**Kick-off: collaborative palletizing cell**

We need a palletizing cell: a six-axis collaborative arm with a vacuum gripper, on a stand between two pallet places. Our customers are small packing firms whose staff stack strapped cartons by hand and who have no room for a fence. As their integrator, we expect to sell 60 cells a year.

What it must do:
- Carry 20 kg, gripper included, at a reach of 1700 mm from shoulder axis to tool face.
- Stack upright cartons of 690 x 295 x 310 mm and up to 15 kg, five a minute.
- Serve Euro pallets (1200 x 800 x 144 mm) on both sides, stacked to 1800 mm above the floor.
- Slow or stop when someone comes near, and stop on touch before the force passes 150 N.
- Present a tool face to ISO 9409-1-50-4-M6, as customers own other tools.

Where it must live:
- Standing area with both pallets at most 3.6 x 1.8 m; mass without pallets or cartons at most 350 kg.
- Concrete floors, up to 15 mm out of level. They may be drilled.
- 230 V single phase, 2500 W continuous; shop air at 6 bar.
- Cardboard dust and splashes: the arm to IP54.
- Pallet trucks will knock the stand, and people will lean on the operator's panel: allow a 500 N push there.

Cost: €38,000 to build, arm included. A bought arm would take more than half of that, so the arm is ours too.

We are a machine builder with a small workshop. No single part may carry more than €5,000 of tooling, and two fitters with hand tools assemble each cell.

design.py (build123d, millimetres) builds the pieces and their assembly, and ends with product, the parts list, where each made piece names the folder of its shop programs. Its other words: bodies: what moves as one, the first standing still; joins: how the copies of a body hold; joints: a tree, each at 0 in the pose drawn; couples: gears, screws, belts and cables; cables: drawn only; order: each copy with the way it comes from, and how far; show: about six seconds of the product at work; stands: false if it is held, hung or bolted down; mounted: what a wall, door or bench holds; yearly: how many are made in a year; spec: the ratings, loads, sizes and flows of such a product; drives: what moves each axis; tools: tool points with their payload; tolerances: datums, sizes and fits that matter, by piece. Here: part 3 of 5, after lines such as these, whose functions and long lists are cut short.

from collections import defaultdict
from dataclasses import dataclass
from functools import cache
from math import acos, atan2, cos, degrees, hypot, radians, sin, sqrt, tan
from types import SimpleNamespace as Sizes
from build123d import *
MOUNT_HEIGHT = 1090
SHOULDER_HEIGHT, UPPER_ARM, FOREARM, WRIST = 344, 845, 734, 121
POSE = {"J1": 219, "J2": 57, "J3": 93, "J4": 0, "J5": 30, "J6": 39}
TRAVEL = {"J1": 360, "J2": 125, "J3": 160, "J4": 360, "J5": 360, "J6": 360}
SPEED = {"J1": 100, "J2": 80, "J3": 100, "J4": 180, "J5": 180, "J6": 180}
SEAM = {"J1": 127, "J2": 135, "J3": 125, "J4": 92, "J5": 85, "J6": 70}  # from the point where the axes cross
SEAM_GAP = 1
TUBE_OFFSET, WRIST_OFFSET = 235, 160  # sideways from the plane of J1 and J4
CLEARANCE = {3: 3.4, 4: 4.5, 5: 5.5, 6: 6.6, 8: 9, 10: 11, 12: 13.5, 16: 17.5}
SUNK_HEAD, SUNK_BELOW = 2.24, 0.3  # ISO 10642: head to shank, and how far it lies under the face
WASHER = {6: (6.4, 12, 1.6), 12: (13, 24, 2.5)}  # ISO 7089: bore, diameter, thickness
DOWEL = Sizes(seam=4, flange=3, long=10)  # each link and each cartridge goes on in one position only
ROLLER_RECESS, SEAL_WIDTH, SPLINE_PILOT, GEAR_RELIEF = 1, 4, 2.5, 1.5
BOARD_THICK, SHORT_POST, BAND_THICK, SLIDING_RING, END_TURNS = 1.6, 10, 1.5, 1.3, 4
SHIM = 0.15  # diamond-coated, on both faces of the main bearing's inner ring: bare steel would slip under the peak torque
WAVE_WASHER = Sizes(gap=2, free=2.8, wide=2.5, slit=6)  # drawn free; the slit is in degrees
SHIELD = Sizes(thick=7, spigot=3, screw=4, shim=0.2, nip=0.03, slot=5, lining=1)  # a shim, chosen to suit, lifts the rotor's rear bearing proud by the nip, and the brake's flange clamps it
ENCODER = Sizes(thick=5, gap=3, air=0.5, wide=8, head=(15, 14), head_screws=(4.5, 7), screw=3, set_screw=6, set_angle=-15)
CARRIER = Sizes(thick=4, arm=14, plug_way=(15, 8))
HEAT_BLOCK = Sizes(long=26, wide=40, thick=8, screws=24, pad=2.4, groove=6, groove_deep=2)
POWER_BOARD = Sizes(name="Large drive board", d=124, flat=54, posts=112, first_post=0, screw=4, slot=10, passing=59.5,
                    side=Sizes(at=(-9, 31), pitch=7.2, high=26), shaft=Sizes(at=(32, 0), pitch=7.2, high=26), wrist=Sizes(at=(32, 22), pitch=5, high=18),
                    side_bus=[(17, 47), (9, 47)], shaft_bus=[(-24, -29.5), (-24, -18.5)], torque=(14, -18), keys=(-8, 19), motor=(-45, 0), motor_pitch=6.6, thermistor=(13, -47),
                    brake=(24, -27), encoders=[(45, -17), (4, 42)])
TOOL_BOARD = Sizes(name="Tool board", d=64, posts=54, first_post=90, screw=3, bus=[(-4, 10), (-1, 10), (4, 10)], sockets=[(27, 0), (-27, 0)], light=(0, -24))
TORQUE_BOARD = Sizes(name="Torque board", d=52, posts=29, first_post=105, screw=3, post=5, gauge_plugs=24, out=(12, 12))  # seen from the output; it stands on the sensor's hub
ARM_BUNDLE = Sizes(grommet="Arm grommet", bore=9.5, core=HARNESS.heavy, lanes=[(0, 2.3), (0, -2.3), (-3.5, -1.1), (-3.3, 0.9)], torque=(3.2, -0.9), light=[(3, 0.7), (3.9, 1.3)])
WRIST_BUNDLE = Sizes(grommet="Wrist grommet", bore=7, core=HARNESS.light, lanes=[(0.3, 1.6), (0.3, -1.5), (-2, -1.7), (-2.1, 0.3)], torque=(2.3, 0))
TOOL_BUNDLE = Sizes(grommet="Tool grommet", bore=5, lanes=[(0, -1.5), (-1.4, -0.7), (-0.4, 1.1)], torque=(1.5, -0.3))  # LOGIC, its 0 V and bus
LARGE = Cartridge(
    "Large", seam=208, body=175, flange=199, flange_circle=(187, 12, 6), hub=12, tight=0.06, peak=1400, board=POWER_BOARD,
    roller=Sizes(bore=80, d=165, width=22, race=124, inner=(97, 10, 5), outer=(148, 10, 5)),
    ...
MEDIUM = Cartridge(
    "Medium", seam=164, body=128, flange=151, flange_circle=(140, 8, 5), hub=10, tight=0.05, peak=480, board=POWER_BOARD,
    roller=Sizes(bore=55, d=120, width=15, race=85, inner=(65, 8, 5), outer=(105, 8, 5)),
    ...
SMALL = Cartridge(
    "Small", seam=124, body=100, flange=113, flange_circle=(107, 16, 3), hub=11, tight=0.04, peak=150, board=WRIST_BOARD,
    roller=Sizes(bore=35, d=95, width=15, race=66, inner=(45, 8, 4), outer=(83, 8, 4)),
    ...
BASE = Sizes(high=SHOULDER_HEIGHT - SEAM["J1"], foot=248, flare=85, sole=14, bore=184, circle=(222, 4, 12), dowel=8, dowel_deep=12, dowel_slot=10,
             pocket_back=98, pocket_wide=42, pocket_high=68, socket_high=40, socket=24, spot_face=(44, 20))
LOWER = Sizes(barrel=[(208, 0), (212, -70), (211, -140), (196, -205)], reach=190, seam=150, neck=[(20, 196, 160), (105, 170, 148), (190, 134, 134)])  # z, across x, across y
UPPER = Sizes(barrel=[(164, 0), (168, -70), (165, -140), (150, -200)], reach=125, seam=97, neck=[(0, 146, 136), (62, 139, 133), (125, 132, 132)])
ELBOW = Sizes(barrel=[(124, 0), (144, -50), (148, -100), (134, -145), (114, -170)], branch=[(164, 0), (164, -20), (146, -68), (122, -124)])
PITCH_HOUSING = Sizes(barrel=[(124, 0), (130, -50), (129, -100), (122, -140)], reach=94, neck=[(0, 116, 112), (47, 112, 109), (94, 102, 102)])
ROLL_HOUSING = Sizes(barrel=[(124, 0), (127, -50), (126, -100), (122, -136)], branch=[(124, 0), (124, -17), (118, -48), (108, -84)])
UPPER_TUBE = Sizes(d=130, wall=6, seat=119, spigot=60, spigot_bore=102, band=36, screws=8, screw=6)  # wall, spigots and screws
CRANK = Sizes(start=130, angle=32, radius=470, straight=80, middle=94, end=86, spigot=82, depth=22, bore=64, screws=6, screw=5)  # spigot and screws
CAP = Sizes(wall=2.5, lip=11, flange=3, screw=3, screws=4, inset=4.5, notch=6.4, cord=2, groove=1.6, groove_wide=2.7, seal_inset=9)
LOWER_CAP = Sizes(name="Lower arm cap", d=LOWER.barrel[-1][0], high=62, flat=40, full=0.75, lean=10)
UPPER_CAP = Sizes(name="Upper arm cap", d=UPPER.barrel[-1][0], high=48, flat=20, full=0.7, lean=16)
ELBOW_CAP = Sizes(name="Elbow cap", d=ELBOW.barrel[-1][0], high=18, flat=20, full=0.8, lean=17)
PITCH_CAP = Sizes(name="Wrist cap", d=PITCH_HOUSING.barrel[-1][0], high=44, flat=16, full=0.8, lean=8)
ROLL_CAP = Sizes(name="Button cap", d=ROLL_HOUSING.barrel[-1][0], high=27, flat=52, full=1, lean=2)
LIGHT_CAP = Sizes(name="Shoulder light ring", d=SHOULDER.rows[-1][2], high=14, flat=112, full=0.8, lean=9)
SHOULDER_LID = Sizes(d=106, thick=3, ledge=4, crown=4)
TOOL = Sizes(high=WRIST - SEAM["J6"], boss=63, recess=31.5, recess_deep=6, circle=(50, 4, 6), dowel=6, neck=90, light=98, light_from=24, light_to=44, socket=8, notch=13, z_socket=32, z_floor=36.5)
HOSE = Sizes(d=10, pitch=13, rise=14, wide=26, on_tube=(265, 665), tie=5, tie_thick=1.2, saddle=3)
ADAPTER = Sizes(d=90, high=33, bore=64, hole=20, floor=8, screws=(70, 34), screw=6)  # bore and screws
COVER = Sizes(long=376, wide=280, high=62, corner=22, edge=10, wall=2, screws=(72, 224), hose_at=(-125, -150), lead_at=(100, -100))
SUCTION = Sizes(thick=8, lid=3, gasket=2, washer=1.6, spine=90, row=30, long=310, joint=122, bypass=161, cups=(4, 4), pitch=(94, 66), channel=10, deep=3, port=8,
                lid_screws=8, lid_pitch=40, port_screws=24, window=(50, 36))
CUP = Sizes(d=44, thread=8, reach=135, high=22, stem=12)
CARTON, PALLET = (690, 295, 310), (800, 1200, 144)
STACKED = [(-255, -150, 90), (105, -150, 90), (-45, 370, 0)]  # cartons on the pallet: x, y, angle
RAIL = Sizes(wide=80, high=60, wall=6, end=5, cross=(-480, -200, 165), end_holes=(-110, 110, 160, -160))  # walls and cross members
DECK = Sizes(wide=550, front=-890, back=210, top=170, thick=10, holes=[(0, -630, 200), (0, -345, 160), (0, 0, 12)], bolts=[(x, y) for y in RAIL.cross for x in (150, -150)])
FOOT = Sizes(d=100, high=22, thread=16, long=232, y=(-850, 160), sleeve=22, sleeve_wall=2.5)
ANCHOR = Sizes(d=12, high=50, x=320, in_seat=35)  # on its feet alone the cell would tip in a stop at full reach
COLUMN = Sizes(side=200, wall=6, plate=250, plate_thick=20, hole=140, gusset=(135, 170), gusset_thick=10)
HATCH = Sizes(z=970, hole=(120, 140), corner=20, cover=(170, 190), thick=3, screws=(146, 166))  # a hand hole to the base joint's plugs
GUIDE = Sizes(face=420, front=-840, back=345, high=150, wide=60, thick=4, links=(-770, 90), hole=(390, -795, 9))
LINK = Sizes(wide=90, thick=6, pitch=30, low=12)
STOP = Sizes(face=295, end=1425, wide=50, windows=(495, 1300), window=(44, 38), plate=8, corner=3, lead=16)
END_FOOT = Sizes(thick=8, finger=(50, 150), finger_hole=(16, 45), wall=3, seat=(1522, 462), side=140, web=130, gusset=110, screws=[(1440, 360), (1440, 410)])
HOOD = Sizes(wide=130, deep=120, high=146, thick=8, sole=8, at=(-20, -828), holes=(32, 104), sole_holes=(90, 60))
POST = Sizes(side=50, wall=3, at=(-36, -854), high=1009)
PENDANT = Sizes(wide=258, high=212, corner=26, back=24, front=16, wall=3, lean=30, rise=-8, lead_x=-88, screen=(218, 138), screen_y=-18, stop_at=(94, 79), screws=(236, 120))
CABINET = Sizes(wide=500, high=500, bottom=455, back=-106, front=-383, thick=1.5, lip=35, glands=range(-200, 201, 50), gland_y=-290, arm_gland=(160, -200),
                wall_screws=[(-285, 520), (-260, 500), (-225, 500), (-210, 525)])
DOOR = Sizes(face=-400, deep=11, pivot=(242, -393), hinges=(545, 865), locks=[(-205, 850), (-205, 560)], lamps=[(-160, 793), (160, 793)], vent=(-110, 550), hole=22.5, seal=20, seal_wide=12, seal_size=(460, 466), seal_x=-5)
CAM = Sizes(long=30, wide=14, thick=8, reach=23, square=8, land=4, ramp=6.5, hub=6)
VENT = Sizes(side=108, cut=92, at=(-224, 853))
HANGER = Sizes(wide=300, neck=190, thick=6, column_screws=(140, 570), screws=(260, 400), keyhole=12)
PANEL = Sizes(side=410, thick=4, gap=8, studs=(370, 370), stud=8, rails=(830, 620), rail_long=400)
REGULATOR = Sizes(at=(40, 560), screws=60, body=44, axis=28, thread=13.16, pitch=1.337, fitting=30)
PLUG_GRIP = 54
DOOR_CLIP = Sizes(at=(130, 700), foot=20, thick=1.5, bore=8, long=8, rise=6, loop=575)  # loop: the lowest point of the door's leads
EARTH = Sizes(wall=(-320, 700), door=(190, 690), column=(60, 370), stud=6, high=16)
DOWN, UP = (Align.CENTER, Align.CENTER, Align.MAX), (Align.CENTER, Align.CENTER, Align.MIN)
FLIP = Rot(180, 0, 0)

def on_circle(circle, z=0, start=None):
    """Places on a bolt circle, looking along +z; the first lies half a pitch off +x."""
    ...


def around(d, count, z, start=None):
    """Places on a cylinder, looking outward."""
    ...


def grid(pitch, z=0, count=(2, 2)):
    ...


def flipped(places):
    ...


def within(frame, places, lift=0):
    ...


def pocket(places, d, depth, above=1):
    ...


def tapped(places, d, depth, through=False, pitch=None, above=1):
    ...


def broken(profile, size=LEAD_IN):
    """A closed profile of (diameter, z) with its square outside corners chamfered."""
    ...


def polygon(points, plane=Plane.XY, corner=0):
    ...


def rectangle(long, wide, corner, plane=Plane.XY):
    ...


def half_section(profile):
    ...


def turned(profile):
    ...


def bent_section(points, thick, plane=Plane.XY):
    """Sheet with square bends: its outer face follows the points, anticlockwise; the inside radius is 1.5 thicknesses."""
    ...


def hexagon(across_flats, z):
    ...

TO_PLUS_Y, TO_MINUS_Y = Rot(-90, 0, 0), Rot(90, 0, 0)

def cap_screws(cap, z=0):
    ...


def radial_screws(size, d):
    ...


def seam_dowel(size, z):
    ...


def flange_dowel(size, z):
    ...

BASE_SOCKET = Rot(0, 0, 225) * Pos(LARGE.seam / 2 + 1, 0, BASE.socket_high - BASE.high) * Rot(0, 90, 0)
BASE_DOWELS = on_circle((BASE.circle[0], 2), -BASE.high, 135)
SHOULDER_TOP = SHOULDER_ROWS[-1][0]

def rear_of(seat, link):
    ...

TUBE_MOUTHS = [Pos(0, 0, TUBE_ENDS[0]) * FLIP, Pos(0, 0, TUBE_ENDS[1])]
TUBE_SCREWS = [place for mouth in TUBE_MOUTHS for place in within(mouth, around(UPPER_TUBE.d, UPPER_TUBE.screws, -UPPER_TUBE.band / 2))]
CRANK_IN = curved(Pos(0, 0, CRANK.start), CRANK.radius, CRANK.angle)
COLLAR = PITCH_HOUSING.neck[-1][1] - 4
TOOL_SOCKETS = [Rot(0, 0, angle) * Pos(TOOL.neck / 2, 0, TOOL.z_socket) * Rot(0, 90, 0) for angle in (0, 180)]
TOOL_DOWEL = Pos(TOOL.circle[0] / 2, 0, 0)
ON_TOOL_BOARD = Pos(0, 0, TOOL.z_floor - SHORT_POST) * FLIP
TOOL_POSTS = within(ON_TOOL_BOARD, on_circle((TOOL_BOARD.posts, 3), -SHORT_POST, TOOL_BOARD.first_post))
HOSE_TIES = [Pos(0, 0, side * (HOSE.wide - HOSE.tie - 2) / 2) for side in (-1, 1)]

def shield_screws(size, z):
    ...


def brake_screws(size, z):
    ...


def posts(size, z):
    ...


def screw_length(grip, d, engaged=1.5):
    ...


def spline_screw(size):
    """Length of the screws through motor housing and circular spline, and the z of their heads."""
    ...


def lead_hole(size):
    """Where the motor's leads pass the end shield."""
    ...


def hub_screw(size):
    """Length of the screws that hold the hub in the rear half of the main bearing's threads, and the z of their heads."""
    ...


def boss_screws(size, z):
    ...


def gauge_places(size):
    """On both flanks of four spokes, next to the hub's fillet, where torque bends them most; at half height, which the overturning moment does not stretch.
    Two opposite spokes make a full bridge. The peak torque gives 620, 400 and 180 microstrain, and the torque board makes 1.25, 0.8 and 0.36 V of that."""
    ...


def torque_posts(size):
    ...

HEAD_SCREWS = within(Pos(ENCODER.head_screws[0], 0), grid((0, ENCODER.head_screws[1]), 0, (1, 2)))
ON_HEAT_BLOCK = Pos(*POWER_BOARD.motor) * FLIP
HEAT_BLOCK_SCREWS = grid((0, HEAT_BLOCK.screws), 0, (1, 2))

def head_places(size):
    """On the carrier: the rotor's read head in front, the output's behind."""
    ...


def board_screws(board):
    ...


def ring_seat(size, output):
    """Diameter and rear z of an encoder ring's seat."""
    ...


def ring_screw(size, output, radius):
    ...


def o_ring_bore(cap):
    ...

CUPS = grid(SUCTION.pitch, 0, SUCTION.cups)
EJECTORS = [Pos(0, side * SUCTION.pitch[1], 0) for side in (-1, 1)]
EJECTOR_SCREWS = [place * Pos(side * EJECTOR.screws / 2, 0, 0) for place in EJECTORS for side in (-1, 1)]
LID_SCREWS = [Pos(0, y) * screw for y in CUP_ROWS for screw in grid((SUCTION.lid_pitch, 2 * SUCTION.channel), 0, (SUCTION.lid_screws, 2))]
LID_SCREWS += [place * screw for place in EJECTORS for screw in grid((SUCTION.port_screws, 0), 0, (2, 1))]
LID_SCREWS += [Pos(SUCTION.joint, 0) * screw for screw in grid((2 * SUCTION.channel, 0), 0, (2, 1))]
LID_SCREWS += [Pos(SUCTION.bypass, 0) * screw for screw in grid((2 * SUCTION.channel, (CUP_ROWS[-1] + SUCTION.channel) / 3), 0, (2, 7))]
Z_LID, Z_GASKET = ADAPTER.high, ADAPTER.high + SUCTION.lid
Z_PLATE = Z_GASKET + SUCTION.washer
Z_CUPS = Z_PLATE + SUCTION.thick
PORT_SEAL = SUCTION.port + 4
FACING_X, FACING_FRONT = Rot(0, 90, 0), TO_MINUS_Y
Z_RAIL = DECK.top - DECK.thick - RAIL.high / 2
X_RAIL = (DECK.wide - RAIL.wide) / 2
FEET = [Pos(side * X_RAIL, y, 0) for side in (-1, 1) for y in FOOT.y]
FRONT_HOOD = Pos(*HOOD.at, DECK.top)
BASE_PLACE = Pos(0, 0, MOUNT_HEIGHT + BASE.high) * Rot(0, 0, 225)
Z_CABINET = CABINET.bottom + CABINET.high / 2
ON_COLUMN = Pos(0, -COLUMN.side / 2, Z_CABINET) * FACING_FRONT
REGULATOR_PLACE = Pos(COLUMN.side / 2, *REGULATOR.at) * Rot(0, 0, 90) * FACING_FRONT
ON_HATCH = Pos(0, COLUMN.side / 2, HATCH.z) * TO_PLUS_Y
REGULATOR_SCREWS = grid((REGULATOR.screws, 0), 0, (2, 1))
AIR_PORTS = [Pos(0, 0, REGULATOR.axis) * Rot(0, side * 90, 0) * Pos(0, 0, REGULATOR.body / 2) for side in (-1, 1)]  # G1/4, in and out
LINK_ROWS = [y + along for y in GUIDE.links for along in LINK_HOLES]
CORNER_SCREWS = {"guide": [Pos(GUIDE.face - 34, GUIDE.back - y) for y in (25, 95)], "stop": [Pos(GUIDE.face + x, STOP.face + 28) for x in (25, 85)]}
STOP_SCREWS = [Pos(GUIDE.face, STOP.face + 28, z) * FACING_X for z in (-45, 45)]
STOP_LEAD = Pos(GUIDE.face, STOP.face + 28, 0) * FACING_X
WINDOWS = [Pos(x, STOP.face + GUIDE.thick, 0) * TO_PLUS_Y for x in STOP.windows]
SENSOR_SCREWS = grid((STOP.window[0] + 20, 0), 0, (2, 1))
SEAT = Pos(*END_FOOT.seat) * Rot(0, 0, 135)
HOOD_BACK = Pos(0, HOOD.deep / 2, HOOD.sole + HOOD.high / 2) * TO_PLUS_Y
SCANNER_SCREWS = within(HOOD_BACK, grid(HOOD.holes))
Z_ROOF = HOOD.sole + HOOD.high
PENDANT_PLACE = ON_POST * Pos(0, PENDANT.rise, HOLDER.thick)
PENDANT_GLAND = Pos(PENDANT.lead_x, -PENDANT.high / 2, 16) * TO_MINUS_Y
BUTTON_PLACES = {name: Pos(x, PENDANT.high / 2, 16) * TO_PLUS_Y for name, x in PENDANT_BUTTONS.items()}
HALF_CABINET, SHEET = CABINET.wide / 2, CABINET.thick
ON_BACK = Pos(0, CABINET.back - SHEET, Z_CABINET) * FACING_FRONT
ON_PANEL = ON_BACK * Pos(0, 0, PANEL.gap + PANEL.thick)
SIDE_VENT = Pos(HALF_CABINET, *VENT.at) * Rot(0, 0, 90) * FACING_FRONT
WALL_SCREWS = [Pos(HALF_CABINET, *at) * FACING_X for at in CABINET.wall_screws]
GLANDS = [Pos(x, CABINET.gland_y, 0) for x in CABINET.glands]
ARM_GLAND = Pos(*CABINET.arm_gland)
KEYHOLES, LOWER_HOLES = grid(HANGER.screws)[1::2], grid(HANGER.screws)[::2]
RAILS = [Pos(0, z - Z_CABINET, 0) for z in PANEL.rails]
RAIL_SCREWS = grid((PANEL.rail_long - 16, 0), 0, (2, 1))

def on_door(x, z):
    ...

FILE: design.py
def make_cabinet_door():
    x, z, rim, bend = HALF_CABINET, CABINET.high / 2, DOOR.face + DOOR.deep, 2.5 * SHEET
    with BuildPart() as door:
        extrude(bent_section([(-x, rim), (-x, DOOR.face), (x, DOOR.face), (x, rim)], SHEET, Plane.XY.offset(Z_CABINET)), z - bend, both=True)
        extrude(bent_section([(rim, Z_CABINET + z), (DOOR.face, Z_CABINET + z), (DOOR.face, Z_CABINET - z), (rim, Z_CABINET - z)], SHEET, Plane.YZ), x - bend, both=True)
        pocket([on_door(*at) for at in DOOR.locks + DOOR.lamps], DOOR.hole, SHEET)
        extrude(rectangle(VENT.cut + 0.4, VENT.cut + 0.4, 1, Plane(on_door(*DOOR.vent))), -SHEET, mode=Mode.SUBTRACT)
    return door.part


def make_door_seal():
    wide, high = DOOR.seal_size
    with BuildPart() as seal:
        with BuildSketch():
            RectangleRounded(wide, high, 12)
            RectangleRounded(wide - 2 * DOOR.seal_wide, high - 2 * DOOR.seal_wide, 3, mode=Mode.SUBTRACT)
        extrude(amount=DOOR.seal)
    return seal.part


def make_hinge_half(pin):
    """Weld-on hinge: the half with the pin reaches back to the cabinet, the other forward to the door."""
    back, front = CABINET.front - DOOR.pivot[1], DOOR.face + SHEET - DOOR.pivot[1]
    leg = polygon([(0, -2.5), (0, 2.5), (-10.5, 2.5), (-10.5, back), (-15.5, back), (-15.5, -2.5)] if pin else [(-4, 0), (-4, front), (2, front), (2, 0)])
    with BuildPart() as half:
        with BuildSketch():
            Circle(5)
            add(leg)
        extrude(amount=-25 if pin else 25)
        if pin:
            Cylinder(2.5, 20, align=UP)
        else:
            pocket([FLIP], 5.1, 21)
    return half.part


def make_lock_housing():
    with BuildPart() as housing:
        extrude(rectangle(30, 50, 5), 5)
        Cylinder(11, 15, align=DOWN)
        pocket([Pos(0, 0, 5)], 14.1, 26)
    return housing.part


Z_CAM = DOOR.face - CABINET.front - SHEET


def make_lock_spindle():
    with BuildPart() as spindle:
        revolve(half_section([(0, Z_CAM), (14, Z_CAM), (14, 5.05), (17, 5.05), (17, 7), (0, 7)]), Axis.Z)
        Box(CAM.square, CAM.square, CAM.thick - Z_CAM, align=DOWN)
        with Locations((0, 0, 7)):
            Box(3, 11, 5, align=DOWN, mode=Mode.SUBTRACT)
    return spindle.part


def make_lock_cam():
    """The ramp on its leading edge is deeper than the seal's squeeze, and draws the door in."""
    edge = CAM.wide / 2
    with BuildPart() as cam:
        extrude(rectangle(CAM.long, CAM.wide, 2, Plane(Pos(CAM.long / 2 - CAM.reach, 0, Z_CAM))), -CAM.thick)
        Box(CAM.square, CAM.square, CAM.thick + 1 - Z_CAM, align=DOWN, mode=Mode.SUBTRACT)
        extrude(polygon([(CAM.land - edge, Z_CAM), (edge, Z_CAM), (edge, Z_CAM - CAM.ramp)], Plane.YZ.offset(-CAM.hub)), -CAM.reach, mode=Mode.SUBTRACT)
    return cam.part


def make_vent(deep):
    with BuildPart() as vent:
        extrude(rectangle(VENT.side, VENT.side, 5), 6)
        extrude(rectangle(VENT.cut, VENT.cut, 2), -deep)
        with Locations(*grid((0, 9), 6, (1, 10))):
            Box(VENT.cut - 8, 4.5, 6 + deep, align=DOWN, mode=Mode.SUBTRACT)
        for side in (-1, 1):
            x = side * VENT.cut / 2
            extrude(polygon([(x, -SHEET), (x + side * 0.8, -SHEET), (x, -SHEET - 5)], Plane.XZ), 10, both=True)
    return vent.part


def make_mounting_panel():
    with BuildPart() as panel:
        extrude(rectangle(PANEL.side, PANEL.side, 5), PANEL.thick)
        pocket(grid(PANEL.studs, PANEL.thick), CLEARANCE[PANEL.stud], PANEL.thick)
        tapped([place for rail in RAILS for place in within(rail, RAIL_SCREWS, PANEL.thick)], 4, PANEL.thick, through=True)
    return panel.part


def make_panel_stud():
    top = PANEL.gap + PANEL.thick + PANEL.stud + 2
    return turned(broken([(0, 0), (2 * PANEL.stud, 0), (2 * PANEL.stud, PANEL.gap), (PANEL.stud, PANEL.gap), (PANEL.stud, top), (0, top)]))


def make_din_rail():
    """EN 60715, 35 x 7.5."""
    half = [(13.5, 0), (13.5, 6.5), (17.5, 6.5), (17.5, 7.5), (12.5, 7.5), (12.5, 1)]
    with BuildPart() as rail:
        extrude(polygon(half + [(-y, z) for y, z in half[::-1]], Plane.YZ), PANEL.rail_long / 2, both=True)
        pocket(flipped(RAIL_SCREWS), CLEARANCE[4], 1)
    return rail.part


def make_rail_unit(wide, high, deep):
    """Switchgear whose foot hooks behind the rail's lips."""
    with BuildPart() as unit:
        extrude(rectangle(wide, high, 2, Plane.XY.offset(4)), 0.75 * deep)
        extrude(rectangle(wide, 0.6 * high, 2, Plane.XY.offset(4)), deep)
        extrude(polygon([(-17, 3), (17, 3), (17, 6.5), (17.5, 6.5), (17.5, 7.5), (-17.5, 7.5), (-17.5, 6.5), (-17, 6.5)], Plane.YZ), wide, both=True, mode=Mode.SUBTRACT)
    return unit.part


def make_earth_stud():
    with BuildPart() as stud:
        Cylinder(EARTH.stud / 2, EARTH.high, align=UP)
        Cylinder(EARTH.stud + 1, 4, align=UP)
        extrude(hexagon(10, 4), 5)
    return stud.part


def make_door_clip():
    """Its eye is drawn closed"""
    with BuildPart() as clip:
        extrude(rectangle(DOOR_CLIP.foot, DOOR_CLIP.foot, 2), DOOR_CLIP.thick)
        with BuildSketch(Plane.XZ):
            with Locations((0, DOOR_CLIP.rise)):
                Circle(DOOR_CLIP.bore / 2 + DOOR_CLIP.thick)
                Circle(DOOR_CLIP.bore / 2, mode=Mode.SUBTRACT)
        extrude(amount=DOOR_CLIP.long / 2, both=True)
    return clip.part


def make_air_regulator():
    with BuildPart() as regulator:
        extrude(rectangle(REGULATOR.screws + 16, 30, 4), 4)
        extrude(rectangle(REGULATOR.body, REGULATOR.body, 4), 50)
        add(turned([(0, -110), (22, -110), (38, -92), (38, 0), (30, 0), (30, 62), (0, 62)]).moved(Pos(0, 0, REGULATOR.axis) * TO_PLUS_Y))
        with Locations((0, 0, 50)):
            Cylinder(19, 14, align=UP)
        pocket(flipped(REGULATOR_SCREWS), CLEARANCE[5], 4)
        pocket(AIR_PORTS, REGULATOR.thread, 11)
    return regulator.part


def make_air_fitting(hoses):
    mouths = grid((HOSE.pitch, 0), REGULATOR.fitting, (hoses, 1))
    with BuildPart() as fitting:
        Cylinder(REGULATOR.thread / 2, 9, align=DOWN)
        extrude(hexagon(17, 0), 7)
        extrude(rectangle(hoses * HOSE.pitch + 4, 16, 7, Plane.XY.offset(7)), REGULATOR.fitting - 7)
        pocket(mouths, HOSE.d, REGULATOR.fitting - 9)
        pocket([Pos(0, 0, 14)], 8, 24)
    return fitting.part


def make_mains_plug():
    with BuildPart() as plug:
        revolve(half_section([(0, 0), (20, 0), (26, 22), (44, 30), (50, 46), (50, 104), (44, 104), (44, 135), (40, 135), (40, 108), (0, 108)]), Axis.Z)
        for z in (46, 92):
            extrude(hexagon(PLUG_GRIP, z), 12)
    return plug.part


# ================================================================ Layout: where each copy stands, what it moves with, and when it goes in
PLACES, BODIES, JOINS, ORDER, JOINTS, COUPLES, DRIVES = defaultdict(list), defaultdict(list), [], [], [], [], []
X, Y, Z = Vector(1, 0, 0), Vector(0, 1, 0), Vector(0, 0, 1)
# Cap screws are of class 12.9 in the gears and main bearings, and 8.8 where they bear on or grip in a casting; all screws and sockets of arm and gripper go in with removable thread locker.
SCREW_NAMES = {"ISO4762": "Cap screw", "ISO7380": "Button screw", "ISO10642": "Countersunk screw", "ISO4026": "Set screw"}


def numbers(vector):
    return [round(value, 6) for value in vector]


def point(frame, x=0, y=0, z=0):
    return (frame * Pos(x, y, z)).position


def heading(frame, way=Z):
    return point(frame, *way) - frame.position


def copy(piece, body, place):
    PLACES[piece].append(place)
    name = f"{piece}-{len(PLACES[piece])}"
    BODIES[body].append(name)
    return name


class Bench:
    """A list of assembly steps for pieces of one body."""

    def __init__(self, body, steps=None):
        self.body, self.steps = body, [] if steps is None else steps

    def step(self, names, way, travel):
        self.steps.append({"put": names, "from": numbers(way), "travel": travel} if self.steps else {"put": names})

    def put(self, piece, place, way=Z, travel=150, body=None, **joins):
        name = copy(piece, body or self.body, place)
        self.step([name], way, travel)
        for kind, others in joins.items():
            JOINS.extend([name, other, kind] for other in ([others] if isinstance(others, str) else others))
        return name

    def put_all(self, piece, places, travel=40, body=None):
        """Copies that each come in along their own z."""
        names, ways = [copy(piece, body or self.body, place) for place in places], defaultdict(list)
        for name, place in zip(names, places):
            ways[tuple(numbers(heading(place)))].append(name)
        for way, together in ways.items():
            self.step(together, way, travel)
        return names

    def screws(self, d, length, places, kind="ISO4762", body=None, travel=None):
        lift = -SUNK_BELOW if kind == "ISO10642" else 0
        return self.put_all(f"{SCREW_NAMES[kind]} M{d}x{length}", within(Pos(), places, lift), travel or length + 10, body)

    def take(self, name, bench, way=Z, travel=300):
        self.steps.append({"group": name, "steps": bench.steps})
        self.step(["@" + name], way, travel)

    def by_way_of(self, *moves):
        """Gives the last step several moves, from its place outward."""
        self.steps[-1] = {"put": self.steps[-1]["put"], "path": [numbers(move) for move in moves]}


def hinge(name, on, moves, frame, way=Z, **more):
    JOINTS.append({"name": name, "type": "hinge", "on": on, "moves": moves, "at": numbers(frame.position), "axis": numbers(heading(frame, way)), **more})


# ---------------------------------------------------------------- Stand
SIDES = {"right": Pos(0, 0, GUIDE.high / 2), "left": Pos(0, 0, GUIDE.high / 2) * Rot(0, 180, 0)}
END_HOODS = {side: Pos(sign * END_FOOT.seat[0], END_FOOT.seat[1], GUIDE.high) * Rot(0, 0, sign * 135) for side, sign in (("right", 1), ("left", -1))}
SWITCHGEAR = {  # rail, x, width, height, depth
    "Main breaker": (0, -169, 36, 86, 70), "Drive supply": (0, -72, 150, 125, 150), "Drive breaker": (0, 17, 18, 86, 70), "Logic supply": (0, 60, 60, 125, 115),
    "Fuse module": (0, 105, 23, 90, 80), "Terminal block": (0, 152, 70, 56, 46),
    "Motion controller": (1, -140, 120, 120, 110), "Safety controller": (1, -43, 68, 100, 115), "Brake relay": (1, 5, 23, 100, 115),
    "Contactor pair": (1, 65, 90, 80, 95), "Inrush limiter": (1, 131, 36, 90, 95), "Brake chopper": (1, 178, 40, 110, 110)}
EARTH_STUDS = [Pos(HALF_CABINET - SHEET, *EARTH.wall) * FACING_X * FLIP, on_door(*EARTH.door) * Pos(0, 0, -SHEET) * FLIP,
               Pos(EARTH.column[0], -COLUMN.side / 2, EARTH.column[1]) * FACING_FRONT]
MAINS_PLUG = Pos(-215, -510, DECK.top + PLUG_GRIP / 2) * Rot(0, 0, 50) * FACING_X * Rot(0, 0, 30)


def lay_out_deck(cell):
    rails = [cell.put("Side rail", Pos(X_RAIL, 0, Z_RAIL))]
    members = [cell.put("Cross member", Pos(0, y, Z_RAIL), weld=rails) for y in RAIL.cross]
    rails.append(cell.put("Side rail", Pos(-X_RAIL, 0, Z_RAIL) * Rot(0, 180, 0), weld=members))
    for y, way in ((DECK.front + RAIL.end, -Y), (DECK.back, Y)):
        cell.put("Deck end", Pos(0, y, Z_RAIL) * FACING_FRONT, way, weld=rails)
    for place in FEET:
        cell.put("Foot sleeve", place * Pos(0, 0, Z_RAIL - RAIL.high / 2), weld=rails[place.position.X < 0])
    deck = cell.put("Deck plate", Pos(0, 0, DECK.top - DECK.thick), weld=rails)
    column = cell.put("Column", Pos(), weld=deck)
    for angle in (0, 180, 270):
        cell.put("Gusset", Rot(0, 0, angle) * Pos(COLUMN.side / 2, COLUMN.gusset_thick / 2, DECK.top) * FACING_FRONT, heading(Rot(0, 0, angle), X), weld=[deck, column])
    plate = cell.put("Column plate", Pos(0, 0, MOUNT_HEIGHT - COLUMN.plate_thick), weld=column)
    cell.put("Earth stud", EARTH_STUDS[2], -Y, weld=column)
    cell.screws(6, 16, [Pos(*at, DECK.top) for at in DECK.bolts], "ISO7380")
    for k, place in enumerate(FEET, 1):
        foot = Bench("frame")
        foot.step([copy("Levelling foot", "frame", place), copy("Foot stem", "frame", place)], Z, 0)
        foot.put("Foot nut", place * Pos(0, 0, Z_RAIL - RAIL.high / 2) * FLIP, Z, FOOT.long)
        cell.take(f"foot {k}", foot, -Z, FOOT.long)
    cell.put_all("Foot nut", within(Pos(0, 0, DECK.top), FEET), 80)
    cell.put("Air regulator", REGULATOR_PLACE, X)
    cell.screws(5, 10, within(REGULATOR_PLACE, REGULATOR_SCREWS, 4))
    for piece, port in zip(("Air inlet fitting", "Air twin fitting"), AIR_PORTS):
        cell.put_all(piece, [REGULATOR_PLACE * port])
    JOINS.extend([dowel, plate, "press"] for dowel in cell.put_all("Base dowel", within(BASE_PLACE, BASE_DOWELS, -12)))


def lay_out_scanner(cell, name, place, with_post=False):
    bench, front = Bench("frame"), heading(place, -Y)
    sole = bench.put("Hood sole", place)
    hood = bench.put("Scanner hood", place, weld=sole)
    roof = bench.put("Hood roof", place * Pos(0, 0, Z_ROOF), weld=hood)
    if with_post:
        post = bench.put("Post", Pos(*POST.at), weld=roof)
        bench.put("Pendant holder", PENDANT_PLACE, heading(PENDANT_PLACE), weld=post)
    cell.take(name, bench)
    cell.screws(6, 16, within(place, grid(HOOD.sole_holes, HOOD.sole)))
    cell.by_way_of(Z * 20, front * 150)
    cell.step([copy("Scanner body", "frame", place), copy("Scanner window", "frame", place)], front, 150)
    cell.screws(5, 16, within(place, SCANNER_SCREWS), "ISO7380")
    cell.put("Hood grommet", place * HOOD_BACK, -front, 20, press=hood)


def anchor(cell, at, seat, way_out):
    """Its hole is marked through the piece that it holds down, and drilled with that piece taken off; the stud is then set through it."""
    cell.put("Floor anchor", Pos(at.X, at.Y), travel=DECK.top)
    cell.put("Anchor nut", Pos(at.X, at.Y, seat))
    cell.by_way_of(Z * ANCHOR.high, way_out * 150)


def lay_out_guide(cell, side):
    place, half = SIDES[side], GUIDE.high / 2
    out = heading(place, X)
    for y in GUIDE.links:
        cell.put("Guide link", Pos(0, y, 0) * Rot(0, 0, 0 if side == "right" else 180), out)
    seats = [Pos(0, 0, Z_RAIL - half) * place * Pos(DECK.wide / 2 + LINK.thick, y, 0) * FACING_X for y in LINK_ROWS]  # masked, like the faces between link and rail
    cell.put_all("Link washer", seats)
    cell.screws(6, 16, within(Pos(), seats, WASHER[6][2]))
    for y in GUIDE.links:
        at = point(place, ANCHOR.x, y)
        cell.put("Anchor nut", Pos(at.X, at.Y, LINK.low) * FLIP, out)
        anchor(cell, at, LINK.low + LINK.thick, Z)
    bench = Bench("frame")
    guide = bench.put("Side guide", place)
    bench.put("Guide cap", place * Pos(GUIDE.face - GUIDE.wide / 2, GUIDE.front, 0) * FACING_FRONT, -Y, weld=guide)
    cell.take(side + " guide", bench, out)
    cell.screws(5, 10, [place * Pos(GUIDE.face, y, 0) * FACING_X for y in LINK_ROWS], "ISO10642")

    bench, (wide, long) = Bench("frame"), END_FOOT.finger
    stop = bench.put("Rear stop", place)
    bench.put("Stop plate", place * Pos(GUIDE.face, STOP.face + STOP.wide / 2, 0) * FACING_X, -out, weld=stop)
    low = bench.put("End plate", place * Pos(0, 0, -half), out, weld=stop)
    between = [bench.put("End finger", place * Pos(STOP.end + wide / 2, STOP.face - long / 2, 0), out, weld=low)]
    for web in (Pos(0, END_FOOT.thick + 2 - END_FOOT.side / 2), Pos(END_FOOT.thick / 2, END_FOOT.thick + 2 + (END_FOOT.web - END_FOOT.side) / 2) * Rot(0, 0, -90)):
        between.append(bench.put("End web", place * SEAT * web * FACING_FRONT, heading(place), weld=low))
    high = bench.put("End plate", place * Pos(0, 0, half - END_FOOT.thick), heading(place), weld=[stop, *between])
    bench.put("Stop gusset", Pos(0, 0, half - GUIDE.thick / 2) * place * Pos(0, 0, -GUIDE.thick / 2), weld=[stop, high if side == "right" else low])
    bench.screws(6, 12, [Pos(out.X * x, y, GUIDE.high) for x, y in END_FOOT.screws], "ISO7380")
    for window in within(place, WINDOWS):
        bench.put("Pallet sensor", window, Y)
        bench.screws(4, 8, within(window, SENSOR_SCREWS, 4))
    cell.take(side + " stop", bench, out)
    cell.screws(8, 12, flipped(within(place, STOP_SCREWS, -GUIDE.thick)))
    cell.put("Guide grommet", place * STOP_LEAD * Pos(0, 0, -GUIDE.thick) * FLIP, -out, 80, press=guide)
    anchor(cell, point(place * SEAT, ANCHOR.in_seat), END_FOOT.thick, heading(place * SEAT, X))
    top = Pos(0, 0, half + STOP.corner / 2) * place
    cell.put("Corner plate", top * Pos(0, 0, -STOP.corner / 2))
    for beam, open_side in (("guide", -out), ("stop", Y)):
        heads = [Pos(p.position + Z * STOP.corner / 2) for p in within(top, CORNER_SCREWS[beam])]
        cell.screws(8, 16, heads, "ISO7380")
        cell.put_all("Corner nut", flipped(within(Pos(), heads, -STOP.corner - GUIDE.thick)))
        cell.by_way_of(Z * -11, open_side * 80)
    lay_out_scanner(cell, side + " hood", END_HOODS[side])


def lay_out_pendant(cell):
    bench, out, face = Bench("frame"), heading(PENDANT_PLACE), PENDANT_PLACE * Pos(0, 0, PENDANT.back + PENDANT.front)
    front = bench.put("Pendant front", face)
    bench.put("Touch panel", face * Pos(0, PENDANT.screen_y), -out, glue=front)
    bench.put("Stop button", face * Pos(*PENDANT.stop_at), out)
    bench.put("Stop contacts", face * Pos(*PENDANT.stop_at), -out)
    rear, gland = Bench("frame"), PENDANT_PLACE * PENDANT_GLAND
    back = rear.put("Pendant back", PENDANT_PLACE)
    rear.put_all("Pendant gland", [gland])
    rear.put("Pendant gland nut", gland * Pos(0, 0, -PENDANT.wall) * FLIP)
    rear.by_way_of(heading(gland) * -10, out * 40)
    for piece, place in BUTTON_PLACES.items():
        rear.put_all(piece, [PENDANT_PLACE * place])
        rear.put("Button nut", PENDANT_PLACE * place * Pos(0, 0, -PENDANT.wall) * FLIP)
        rear.by_way_of(heading(PENDANT_PLACE * place) * -18, out * 40)
    bench.take("pendant back", rear, -out)
    bench.put_all("Pendant screw", flipped(within(PENDANT_PLACE, grid(PENDANT.screws, PENDANT.back - 4))))
    cell.take("pendant", bench, out)
    JOINS.append([back, "Pendant holder-1", "rests"])

def lay_out_cabinet(cell):
    cell.put("Cabinet hanger", ON_COLUMN, -Y)
    cell.screws(6, 12, within(ON_COLUMN, grid(HANGER.column_screws, HANGER.thick)))
    cell.screws(6, 12, within(ON_BACK, KEYHOLES))
    bench, floor, pivots = Bench("frame"), Pos(0, 0, CABINET.bottom), [Pos(*DOOR.pivot, z) for z in DOOR.hinges]
    body = bench.put("Cabinet body", Pos())
    bench.put("Cabinet floor", floor, -Z, weld=body)
    bench.put("Cabinet roof", floor * Pos(0, 0, CABINET.high) * Rot(0, 180, 0), weld=body)
    for pivot in pivots:
        bench.put("Hinge pin", pivot, -Y, weld=body)
    bench.put("Earth stud", EARTH_STUDS[0], weld=body)
    bench.by_way_of(X * -60, Y * -150)
    JOINS.extend([stud, body, "weld"] for stud in bench.put_all("Panel stud", within(ON_BACK, grid(PANEL.studs))))
    bench.put("Outlet filter", SIDE_VENT, X, snap=body)
    bench.screws(4, 12, WALL_SCREWS, "ISO7380")
    bench.put_all("Wall nut", flipped(within(Pos(), WALL_SCREWS, -SHEET)))
    bench.by_way_of(X * -60, Y * -250)
    bench.put_all("Cable gland", flipped(within(floor, GLANDS)))
    bench.put_all("Gland nut", within(floor, GLANDS, SHEET))
    bench.put_all("Arm gland", [floor * ARM_GLAND * FLIP])
    bench.put_all("Arm gland nut", within(floor, [ARM_GLAND], SHEET))
    cell.take("cabinet", bench)
    cell.by_way_of(Z * HANGER.keyhole, Y * -200)  # hung on the two upper screws
    cell.screws(6, 12, within(ON_BACK, LOWER_HOLES))
    cell.put("Mounting panel", ON_PANEL * Pos(0, 0, -PANEL.thick), -Y, 300)
    cell.put_all("Panel nut", within(ON_PANEL, grid(PANEL.studs)))
    rails = cell.put_all("DIN rail", within(ON_PANEL, RAILS), 300)
    cell.screws(4, 6, [place for rail in RAILS for place in within(ON_PANEL * rail, RAIL_SCREWS, 1)])
    for piece, (rail, x, *_) in SWITCHGEAR.items():
        cell.put(piece, ON_PANEL * RAILS[rail] * Pos(x, 0), -Y, 280, snap=rails[rail])

    bench = Bench("door")
    door = bench.put("Cabinet door", Pos())
    for pivot in pivots:
        bench.put("Hinge socket", pivot, Y, weld=door)
    bench.put("Earth stud", EARTH_STUDS[1], Y, weld=door)
    bench.put("Door seal", on_door(DOOR.seal_x, Z_CABINET) * Pos(0, 0, -SHEET) * FLIP, Y, glue=door)
    bench.put("Door clip", on_door(*DOOR_CLIP.at) * Pos(0, 0, -SHEET) * FLIP, Y, glue=door)
    bench.put("Filter fan", on_door(*DOOR.vent), -Y, snap=door)
    for piece, at in zip(("Ready lamp", "Stop lamp"), DOOR.lamps):
        bench.put(piece, on_door(*at), -Y)
        bench.put(piece + " block", on_door(*at), Y)
    locks = ("upper lock", "lower lock")
    hinge("door", "frame", "door", pivots[0], range=[0, 129], after={lock: 90 for lock in locks})  # it lifts off its pins, but only when open
    for lock, at in zip(locks, DOOR.locks):
        pair = [copy("Lock housing", "door", on_door(*at)), copy("Lock spindle", lock, on_door(*at))]
        bench.step(pair, -Y, 60)
        bench.put("Lock nut", on_door(*at) * Pos(0, 0, -SHEET) * FLIP, Y)
        bench.put("Lock cam", on_door(*at), Y, body=lock)
        hinge(lock, "door", lock, on_door(*at), range=[0, 90], holds_by=pair)
    cell.take("door", bench)
    cell.by_way_of(Z * 22, X * 17, Y * -150)  # hung on its pins while open, then pressed shut and locked


# ---------------------------------------------------------------- Arm
LINK1 = Pos(0, 0, MOUNT_HEIGHT + SHOULDER_HEIGHT) * Rot(0, 0, POSE["J1"])
LINK2 = LINK1 * Rot(0, POSE["J2"], 0)
ELBOW_POINT = LINK2 * Pos(0, 0, UPPER_ARM) * Rot(0, 180, 0)
LINK3 = LINK2 * Pos(0, 0, UPPER_ARM) * Rot(0, POSE["J3"], 0)
LINK4 = LINK3 * Rot(0, 0, POSE["J4"])
WRIST_POINT = LINK4 * Pos(0, 0, FOREARM) * Rot(0, 180, 0)
LINK5 = LINK4 * Pos(0, 0, FOREARM) * Rot(0, POSE["J5"], 0)
LINK6 = LINK5 * Rot(0, 0, POSE["J6"]) * Pos(0, 0, SEAM["J6"])
GRIPPER = LINK6 * Pos(0, 0, TOOL.high)
TUBE = LINK2 * Pos(0, -TUBE_OFFSET, 0)
HOSE_HOLDERS = [TUBE * Pos(0, 0, z) for z in HOSE.on_tube] + [LINK4 * CRANK_IN * Pos(0, 0, CRANK.straight / 2)]


def axis(name, size, bundle, case, fixed, output, turning, motor=None):
    return Sizes(name=name, size=size, bundle=bundle, case=case, fixed=fixed, output=output, turning=turning, motor=motor or size.name)


def sideways(frame, name):
    return frame * Pos(0, -SEAM[name], 0) * TO_PLUS_Y


J1 = axis("J1", LARGE, ARM_BUNDLE, "frame", BASE_PLACE, "shoulder", LINK1 * Pos(0, 0, -SEAM["J1"]), motor="Fast")  # the large motor, wound for this axis's speed
J2 = axis("J2", LARGE, ARM_BUNDLE, "upper arm", sideways(LINK2, "J2"), "shoulder", sideways(LINK1, "J2"))
J3 = axis("J3", MEDIUM, WRIST_BUNDLE, "upper arm", sideways(ELBOW_POINT, "J3"), "elbow", sideways(LINK3, "J3"))
J4 = axis("J4", SMALL, WRIST_BUNDLE, "elbow", LINK3 * Pos(0, 0, SEAM["J4"]), "forearm", LINK4 * Pos(0, 0, SEAM["J4"]))
J5 = axis("J5", SMALL, WRIST_BUNDLE, "forearm", sideways(WRIST_POINT, "J5"), "wrist", sideways(LINK5, "J5"))
J6 = axis("J6", SMALL, TOOL_BUNDLE, "wrist", LINK5 * Pos(0, 0, SEAM["J6"]), "tool", LINK6)


def seat_o_ring(bench, joint, bore, face, way):
    """Into a recess that lies that way from a face."""
    bench.put(f"O-ring {bore}x{joint.size.o_rings.cord}", joint.fixed * Pos(0, 0, face + way * joint.size.o_rings.deep / 2), heading(joint.fixed) * -way, 40)


def lay_out_motor(joint):
    size, fixed, rotor = joint.size, joint.fixed, joint.name + " rotor"
    out, piece, motor = heading(fixed), lambda name: f"{size.name} {name}", Bench(joint.case)

    def ball_bearing(bench, z, way):
        place = fixed * Pos(0, 0, z)
        outer, inner = copy(piece("ball outer ring"), joint.case, place), copy(piece("ball inner ring"), rotor, place)
        bench.step([outer, inner], way, 80)
        JOINS.append([inner, shaft, "press"])

    spindle = Bench(rotor)
    shaft = spindle.put(piece("rotor shaft"), fixed)
    magnets = spindle.put(joint.motor + " magnet rotor", fixed, -out, glue=shaft)
    ball_bearing(spindle, size.z_floor, out)
    housing = motor.put(piece("motor housing"), fixed)
    motor.put(piece("shaft seal"), fixed * Pos(0, 0, size.z_gear - GEAR_RELIEF), out, press=housing)
    stator = motor.put(joint.motor + " stator", fixed, -out, glue=housing)
    motor.put(piece("wave washer"), fixed * Pos(0, 0, size.z_floor + size.ball.width + WAVE_WASHER.gap / 2), -out)
    motor.take(rotor, spindle, -out)
    shield = motor.put(piece("end shield"), fixed, -out)
    motor.put(size.leads.sleeve, fixed * lead_hole(size), -out, 30, press=shield)
    motor.screws(SHIELD.screw, 16, flipped(within(fixed, shield_screws(size, size.z_brake))))
    motor.put(piece("bearing shim"), fixed * Pos(0, 0, size.z_brake + size.ball.width), -out, 60)
    ball_bearing(motor, size.z_brake, -out)
    disc = copy(piece("brake disc"), rotor, fixed)
    motor.step([copy(piece("brake body"), joint.case, fixed), disc], -out, 60)
    JOINS.append([disc, shaft, "press"])
    motor.screws(3, screw_length(size.brake.width, 3), flipped(within(fixed, brake_screws(size, size.z_brake - size.brake.width))))
    wave = motor.put(piece("wave generator"), fixed, out, body=rotor, press=shaft)
    motor.put(piece("tube seal"), fixed * Pos(0, 0, size.z_spline - 1 + SEAL_WIDTH), out, body=rotor, press=wave)
    seat_o_ring(motor, joint, size.o_rings.gear, size.z_gear, -1)
    DRIVES.append({"joint": joint.name, "by": [stator, magnets], "rated": size.rated, "peak": size.peak, "speed": SPEED[joint.name], "brake": True})
    hinge(rotor, joint.case, rotor, fixed * Pos(0, 0, size.z_floor))
    return motor, wave


def on_board(joint):
    return joint.fixed * Pos(0, 0, joint.size.z_board) * FLIP


def on_torque_board(joint):
    return joint.turning * Pos(0, 0, joint.size.z_torque)


def grip_harness(bench, joint):
    """Once the cores are threaded, with a little slack, a grommet and a tie hold them at each end of the liner: their twist stays between the two, and reaches no plug."""
    for body, place in ((joint.output, on_torque_board(joint)), (joint.case, on_board(joint))):
        board = next(name for name in reversed(BODIES[body]) if " board-" in name)
        grommet = bench.put(joint.bundle.grommet, place, heading(place), 80, body, press=board)
        if body == "frame":
            bench.by_way_of(Z * (HATCH.z - place.position.Z), Y * COLUMN.side)
        tie = copy("Harness tie", body, place)
        bench.steps.append({"put": [tie], "in_place": "tied"})
        JOINS.append([tie, grommet, "tie"])


def lay_out_electronics(bench, joint):
    """Behind the brake, and all screwed, so that it comes off again: encoder rings, carrier and drive board."""
    size, fixed, board = joint.size, joint.fixed, joint.size.board
    out, piece, place = heading(fixed), lambda name: f"{size.name} {name}", fixed * Pos(0, 0, size.z_carrier)

    def encoder_ring(name, frame, body, output):
        bench.put(piece(name), frame, -out, body=body)
        top = ring_seat(size, output)[0] / 2 + ENCODER.set_screw
        bench.screws(ENCODER.screw, ENCODER.set_screw, [frame * ring_screw(size, output, top)], "ISO4026", body, size.ring)

    encoder_ring("rotor encoder ring", fixed, joint.name + " rotor", False)
    bench.put_all(f"Spacer M{board.screw}x{size.post}", flipped(within(fixed, posts(size, size.z_brake))))
    aside = Bench(joint.case)
    carrier = aside.put(piece("carrier"), place)
    outer = copy(piece("tube outer ring"), joint.case, place)
    aside.step([outer, copy(piece("tube inner ring"), joint.output, place)], -out, 30)
    JOINS.append([outer, carrier, "glue"])
    for head in within(place, head_places(size)):
        aside.put_all(piece("encoder head"), [head])
        aside.screws(ENCODER.screw, 6, within(head, HEAD_SCREWS, BOARD_THICK))
    if board is POWER_BOARD:
        block = aside.put("Heat block", place * ON_HEAT_BLOCK, -out)
        aside.screws(3, 10, flipped(within(place * ON_HEAT_BLOCK, HEAT_BLOCK_SCREWS, -CARRIER.thick)))
        aside.put("Thermal pad", place * ON_HEAT_BLOCK * Pos(0, 0, HEAT_BLOCK.thick), -out, glue=block)
    bench.take(joint.name + " carrier", aside, -out)
    bench.put_all(f"Spacer M{board.screw}x{SHORT_POST}", flipped(within(place, posts(size, 0))))
    encoder_ring("output encoder ring", joint.turning, joint.output, True)
    bench.put(board.name, on_board(joint), -out)
    bench.screws(board.screw, 6, within(on_board(joint), board_screws(board)))


def lay_out_joint(link, housing, joint, on, moves):
    """Builds a cartridge aside, screws it into the housing on that bench, and adds its torque sensor.
    Two lip seals and three O-rings keep the grease in; the hub's pilot and screws go in with anaerobic sealant."""
    size, fixed, turning, roller, gear = joint.size, joint.fixed, joint.turning, joint.size.roller, joint.size.gear
    out, piece = heading(fixed), lambda name: f"{size.name} {name}"
    hinge(joint.name, on, moves, fixed * Pos(0, 0, size.z_roller / 2), range=[side * TRAVEL[joint.name] - POSE[joint.name] for side in (-1, 1)])

    output = Bench(joint.output)
    hub = output.put(piece("output hub"), turning)
    output.put(piece("cable tube"), turning, -out, press=hub)
    output.put(piece("friction shim"), turning * Pos(0, 0, size.z_roller - SHIM), out)

    bench = Bench(joint.case)
    bench.put(piece("gear housing"), fixed)
    seat_o_ring(bench, joint, size.o_rings.roller, size.z_roller, -1)
    bench.step([copy(piece("roller outer ring"), joint.case, fixed), copy(piece("roller inner ring"), joint.output, turning)], out, 60)
    screw, grip = roller.outer[2], roller.width - roller.outer[2] - 0.4
    bench.screws(screw, screw_length(grip, screw), within(fixed, on_circle(roller.outer, size.z_roller + grip)))
    bench.take(joint.name + " output", output, -out)
    length, z_head = hub_screw(size)
    bench.screws(roller.inner[2], length, flipped(within(turning, on_circle(roller.inner, z_head))), body=joint.output, travel=80)
    cup = bench.put(piece("flexspline"), turning, -out, 200, joint.output)
    screw = gear.boss_circle[2]
    bench.screws(screw, screw_length(gear.boss_thick, screw, 1), flipped(within(turning, boss_screws(size, size.z_boss - gear.boss_thick))), body=joint.output, travel=80)
    seat_o_ring(bench, joint, size.o_rings.gear, size.z_spline, 1)
    bench.put(piece("circular spline"), fixed, -out, 200)
    motor, wave = lay_out_motor(joint)
    bench.take(joint.name + " motor", motor, -out)
    length, z_head = spline_screw(size)
    bench.screws(gear.circle[2], length, flipped(within(fixed, on_circle(gear.circle, z_head))), travel=150)
    lay_out_electronics(bench, joint)

    link.put("Flange dowel", fixed * flange_dowel(size, size.z_seat - DOWEL.long / 2), out, 30, press=housing)
    link.take(joint.name + " cartridge", bench, out)
    screw = size.flange_circle[2]
    link.screws(screw, screw_length(size.z_flange - size.z_seat, screw, 1.8), within(fixed, on_circle(size.flange_circle, size.z_flange)))
    bench = Bench(joint.output)
    sensor = bench.put(piece("torque sensor"), turning)
    for place in within(turning, gauge_places(size)):
        bench.put("Strain gauge", place, out, 30, glue=sensor)
    bench.put("Seam dowel", turning * seam_dowel(size, size.sensor.high - DOWEL.long / 2), out, 30, press=sensor)
    link.put(piece("friction shim"), turning * Pos(0, 0, -ROLLER_RECESS), out, body=joint.output)
    link.take(joint.name + " sensor", bench, out)
    screw = roller.inner[2]
    link.screws(screw, size.sensor.web + ROLLER_RECESS + (roller.width - 1) // 2, within(turning, on_circle(roller.inner, size.sensor.web)), body=joint.output)
    link.put(piece("tube liner"), turning, out, 250, joint.output)
    link.put_all(f"Spacer M{TORQUE_BOARD.screw}x{TORQUE_BOARD.post}", within(turning, torque_posts(size)), body=joint.output)
    link.put(TORQUE_BOARD.name, on_torque_board(joint), out, body=joint.output)
    link.screws(TORQUE_BOARD.screw, 5, within(on_torque_board(joint), board_screws(TORQUE_BOARD)), body=joint.output)
    grip_harness(link, joint)
    link.put(piece("sliding ring"), turning * Pos(0, 0, SEAM_GAP - SLIDING_RING), out, body=joint.output)
    COUPLES.append({"follows": joint.name + " rotor", "drive": joint.name, "ratio": -gear.ratio if joint.case == on else gear.ratio, "between": [wave, cup], "unit": True})


def close_seam(cell, joint):
    size, step = joint.size, joint.size.seam - 2 * BAND_THICK
    length = screw_length((step - size.sensor.d) / 2, size.sensor.screw, 1)
    cell.screws(size.sensor.screw, length, within(joint.turning, radial_screws(size, step)), "ISO10642", joint.output)
    cell.steps.append({"put": [copy(f"{size.name} seam band", joint.output, joint.turning)], "in_place": "opened"})  # a closed ring, parked on the link and stretched over the screws


def close_cap(bench, cap, place):
    lid, out = Bench(bench.body), heading(place)
    name = lid.put(cap.name, place)
    lid.put(f"O-ring {o_ring_bore(cap):.0f}", place * Pos(0, 0, CAP.groove / 2), -out)
    bench.take(cap.name.lower(), lid, out)
    bench.screws(CAP.screw, 8, within(place, cap_screws(cap, CAP.wall)), travel=60)
    return name


def lay_out_arm(cell):
    """Each joint's board stays open until the harness on both sides of it is threaded and plugged."""
    base = cell.put("Base", BASE_PLACE)
    screw = BASE.circle[2]
    for place in within(BASE_PLACE, on_circle(BASE.circle, BASE.sole - BASE.high, 0)):
        cell.put("Base washer", place, heading(place, X), 60)
        cell.screws(screw, 30, [place * Pos(0, 0, WASHER[screw][2])])
        cell.by_way_of(Z * 31, heading(place, X) * 100)
    cell.put_all("Base socket", [BASE_PLACE * BASE_SOCKET])
    lay_out_joint(cell, base, J1, "frame", "shoulder")
    cell.put("Shoulder", LINK1, body="shoulder")
    close_seam(cell, J1)

    bench, along = Bench("upper arm"), heading(LINK2)
    lower = bench.put("Lower housing", LINK2)
    tube = bench.put("Upper tube", TUBE, along, glue=lower)
    upper = bench.put("Upper housing", ELBOW_POINT, along, glue=tube)
    bench.screws(UPPER_TUBE.screw, 16, within(TUBE, TUBE_SCREWS), "ISO10642")
    bench.steps += [{"put": [copy("Tube band", "upper arm", mouth)], "in_place": "opened"} for mouth in within(TUBE, TUBE_MOUTHS)]  # closed rings, slid along the tube
    lay_out_joint(bench, lower, J2, "shoulder", "upper arm")
    lay_out_joint(bench, upper, J3, "upper arm", "elbow")
    cell.take("upper arm", bench, -heading(J2.fixed), 100)
    close_seam(cell, J2)

    bench = Bench("elbow")
    lay_out_joint(bench, bench.put("Elbow", LINK3), J4, "elbow", "forearm")
    cell.take("elbow", bench, heading(J3.fixed), 100)
    close_seam(cell, J3)

    bench, collar = Bench("forearm"), WRIST_POINT * Pos(0, -WRIST_OFFSET, PITCH_HOUSING.reach)
    forearm = bench.put("Forearm", LINK4)
    housing = bench.put("Pitch housing", WRIST_POINT, heading(LINK4), glue=forearm)
    bench.screws(CRANK.screw, 16, within(collar, around(COLLAR, CRANK.screws, -CRANK.depth / 2)), "ISO10642")
    lay_out_joint(bench, housing, J5, "forearm", "wrist")
    cell.take("forearm", bench, heading(J4.fixed), 100)
    close_seam(cell, J4)

    bench = Bench("wrist")
    lay_out_joint(bench, bench.put("Roll housing", LINK5), J6, "wrist", "tool")
    cell.take("wrist", bench, heading(J5.fixed), 100)
    close_seam(cell, J5)

    bench, light = Bench("tool"), Bench("tool")
    flange = bench.put("Tool flange", LINK6)
    ring = light.put("Flange light ring", LINK6, glue=flange)
    strip = light.put("LED strip", LINK6, glue=ring)
    light.steps[-1] = {"put": [strip], "in_place": "wound"}  # a flat strip, curled into the ring and stuck on; drawn closed
    bench.put_all("Tool socket", within(LINK6, TOOL_SOCKETS))
    bench.take("flange light", light, -Z, 60)
    bench.put("Tool dowel", GRIPPER * TOOL_DOWEL * Pos(0, 0, -6), -Z, press=flange)
    bench.put_all(f"Spacer M{TOOL_BOARD.screw}x{SHORT_POST}", within(LINK6, TOOL_POSTS))
    bench.put(TOOL_BOARD.name, LINK6 * ON_TOOL_BOARD)
    bench.screws(TOOL_BOARD.screw, 6, within(LINK6 * ON_TOOL_BOARD, board_screws(TOOL_BOARD)))
    cell.take("tool flange", bench, -Z, 100)
    close_seam(cell, J6)

    cell.put("Hatch cover", ON_HATCH, Y)
    cell.screws(6, 12, within(ON_HATCH, grid(HATCH.screws, HATCH.thick)), "ISO7380")
    top = LINK1 * SHOULDER_TOP
    ring = close_cap(Bench("shoulder", cell.steps), LIGHT_CAP, top)
    bench, seat = Bench("shoulder"), top * Pos(0, 0, LIGHT_CAP.high - SHOULDER_LID.thick)
    lid = bench.put("Shoulder lid", seat, glue=ring)
    bench.put("LED ring", seat, -heading(top), glue=lid)
    cell.take("shoulder lid", bench, heading(top))
    for joint, link, cap in ((J2, LOWER, LOWER_CAP), (J3, UPPER, UPPER_CAP), (J4, ELBOW, ELBOW_CAP), (J5, PITCH_HOUSING, PITCH_CAP), (J6, ROLL_HOUSING, ROLL_CAP)):
        top = rear_of(joint.fixed, link)
        last = close_cap(Bench(joint.case, cell.steps), cap, top)
    cell.put("Keypad", top * Pos(0, 0, ROLL_CAP.high), heading(top), body="wrist", glue=last)

    for place, (name, link, body) in zip(HOSE_HOLDERS, [("Tube", "Upper tube-1", "upper arm")] * 2 + [("Forearm", "Forearm-1", "forearm")]):
        holder = cell.put(name + " hose holder", place, heading(place, -X), body=body)
        for seat in within(place, HOSE_TIES):
            tie = copy(name + " tie", body, seat)
            cell.steps.append({"put": [tie], "in_place": "tied"})
            JOINS.extend([[tie, holder, "tie"], [tie, link, "tie"]])


def lay_out_gripper(cell):
    tool, at = Bench("tool", cell.steps), lambda z: GRIPPER * Pos(0, 0, z)
    tool.put("Gripper adapter", GRIPPER, -Z)
    tool.screws(TOOL.circle[2], 16, within(GRIPPER, on_circle(TOOL.circle, ADAPTER.floor)), travel=60)
    bench = Bench("tool")
    bench.put("Suction plate", at(Z_PLATE))
    bench.put("Suction gasket", at(Z_PLATE - SUCTION.gasket))
    bench.put_all("Gasket washer", flipped(within(at(Z_PLATE), grid(ADAPTER.screws))))
    bench.put("Suction lid", at(Z_LID))
    bench.screws(3, 10, flipped(within(at(Z_LID), LID_SCREWS)), "ISO10642")
    bench.put_all(f"O-ring {PORT_SEAL}", within(at(Z_CUPS + CAP.groove / 2), EJECTORS))
    bench.put_all("Ejector", within(at(Z_CUPS), EJECTORS))
    bench.screws(4, 12, within(at(Z_CUPS + 5), EJECTOR_SCREWS))
    stems = bench.put_all("Cup stem", within(at(Z_CUPS), CUPS))
    cups = bench.put_all("Suction cup", within(at(CUP.reach), CUPS))
    JOINS.extend([cup, stem, "press"] for cup, stem in zip(cups, stems))
    bench.put("Gripper cover", at(Z_LID))
    bench.screws(4, 12, flipped(within(at(Z_LID - COVER.wall), grid(COVER.screws))), "ISO7380")
    cell.take("gripper", bench, -Z, 100)
    tool.screws(ADAPTER.screw, 25, within(at(Z_CUPS), grid(ADAPTER.screws)))
    tool.put("Carton", at(CUP.reach), -Z, 50)


def lay_out_pallet(cell):
    place = Pos(-GUIDE.face - 5 - PALLET[0] / 2, STOP.face - 5 - PALLET[1] / 2, 0)
    pallet = cell.put("Pallet", place, -Y, PALLET[1])
    for x, y, angle in STACKED:
        cell.put("Carton", place * Pos(x, y, PALLET[2] + CARTON[2]) * Rot(0, 0, angle) * FLIP, travel=100, rests=pallet)


CELL = Bench("frame", ORDER)
lay_out_deck(CELL)
lay_out_cabinet(CELL)
lay_out_guide(CELL, "right")
lay_out_guide(CELL, "left")
lay_out_scanner(CELL, "post", FRONT_HOOD, with_post=True)
lay_out_pendant(CELL)
lay_out_arm(CELL)
lay_out_gripper(CELL)
CELL.put("Mains plug", MAINS_PLUG, travel=80, rests="Deck plate-1")
lay_out_pallet(CELL)
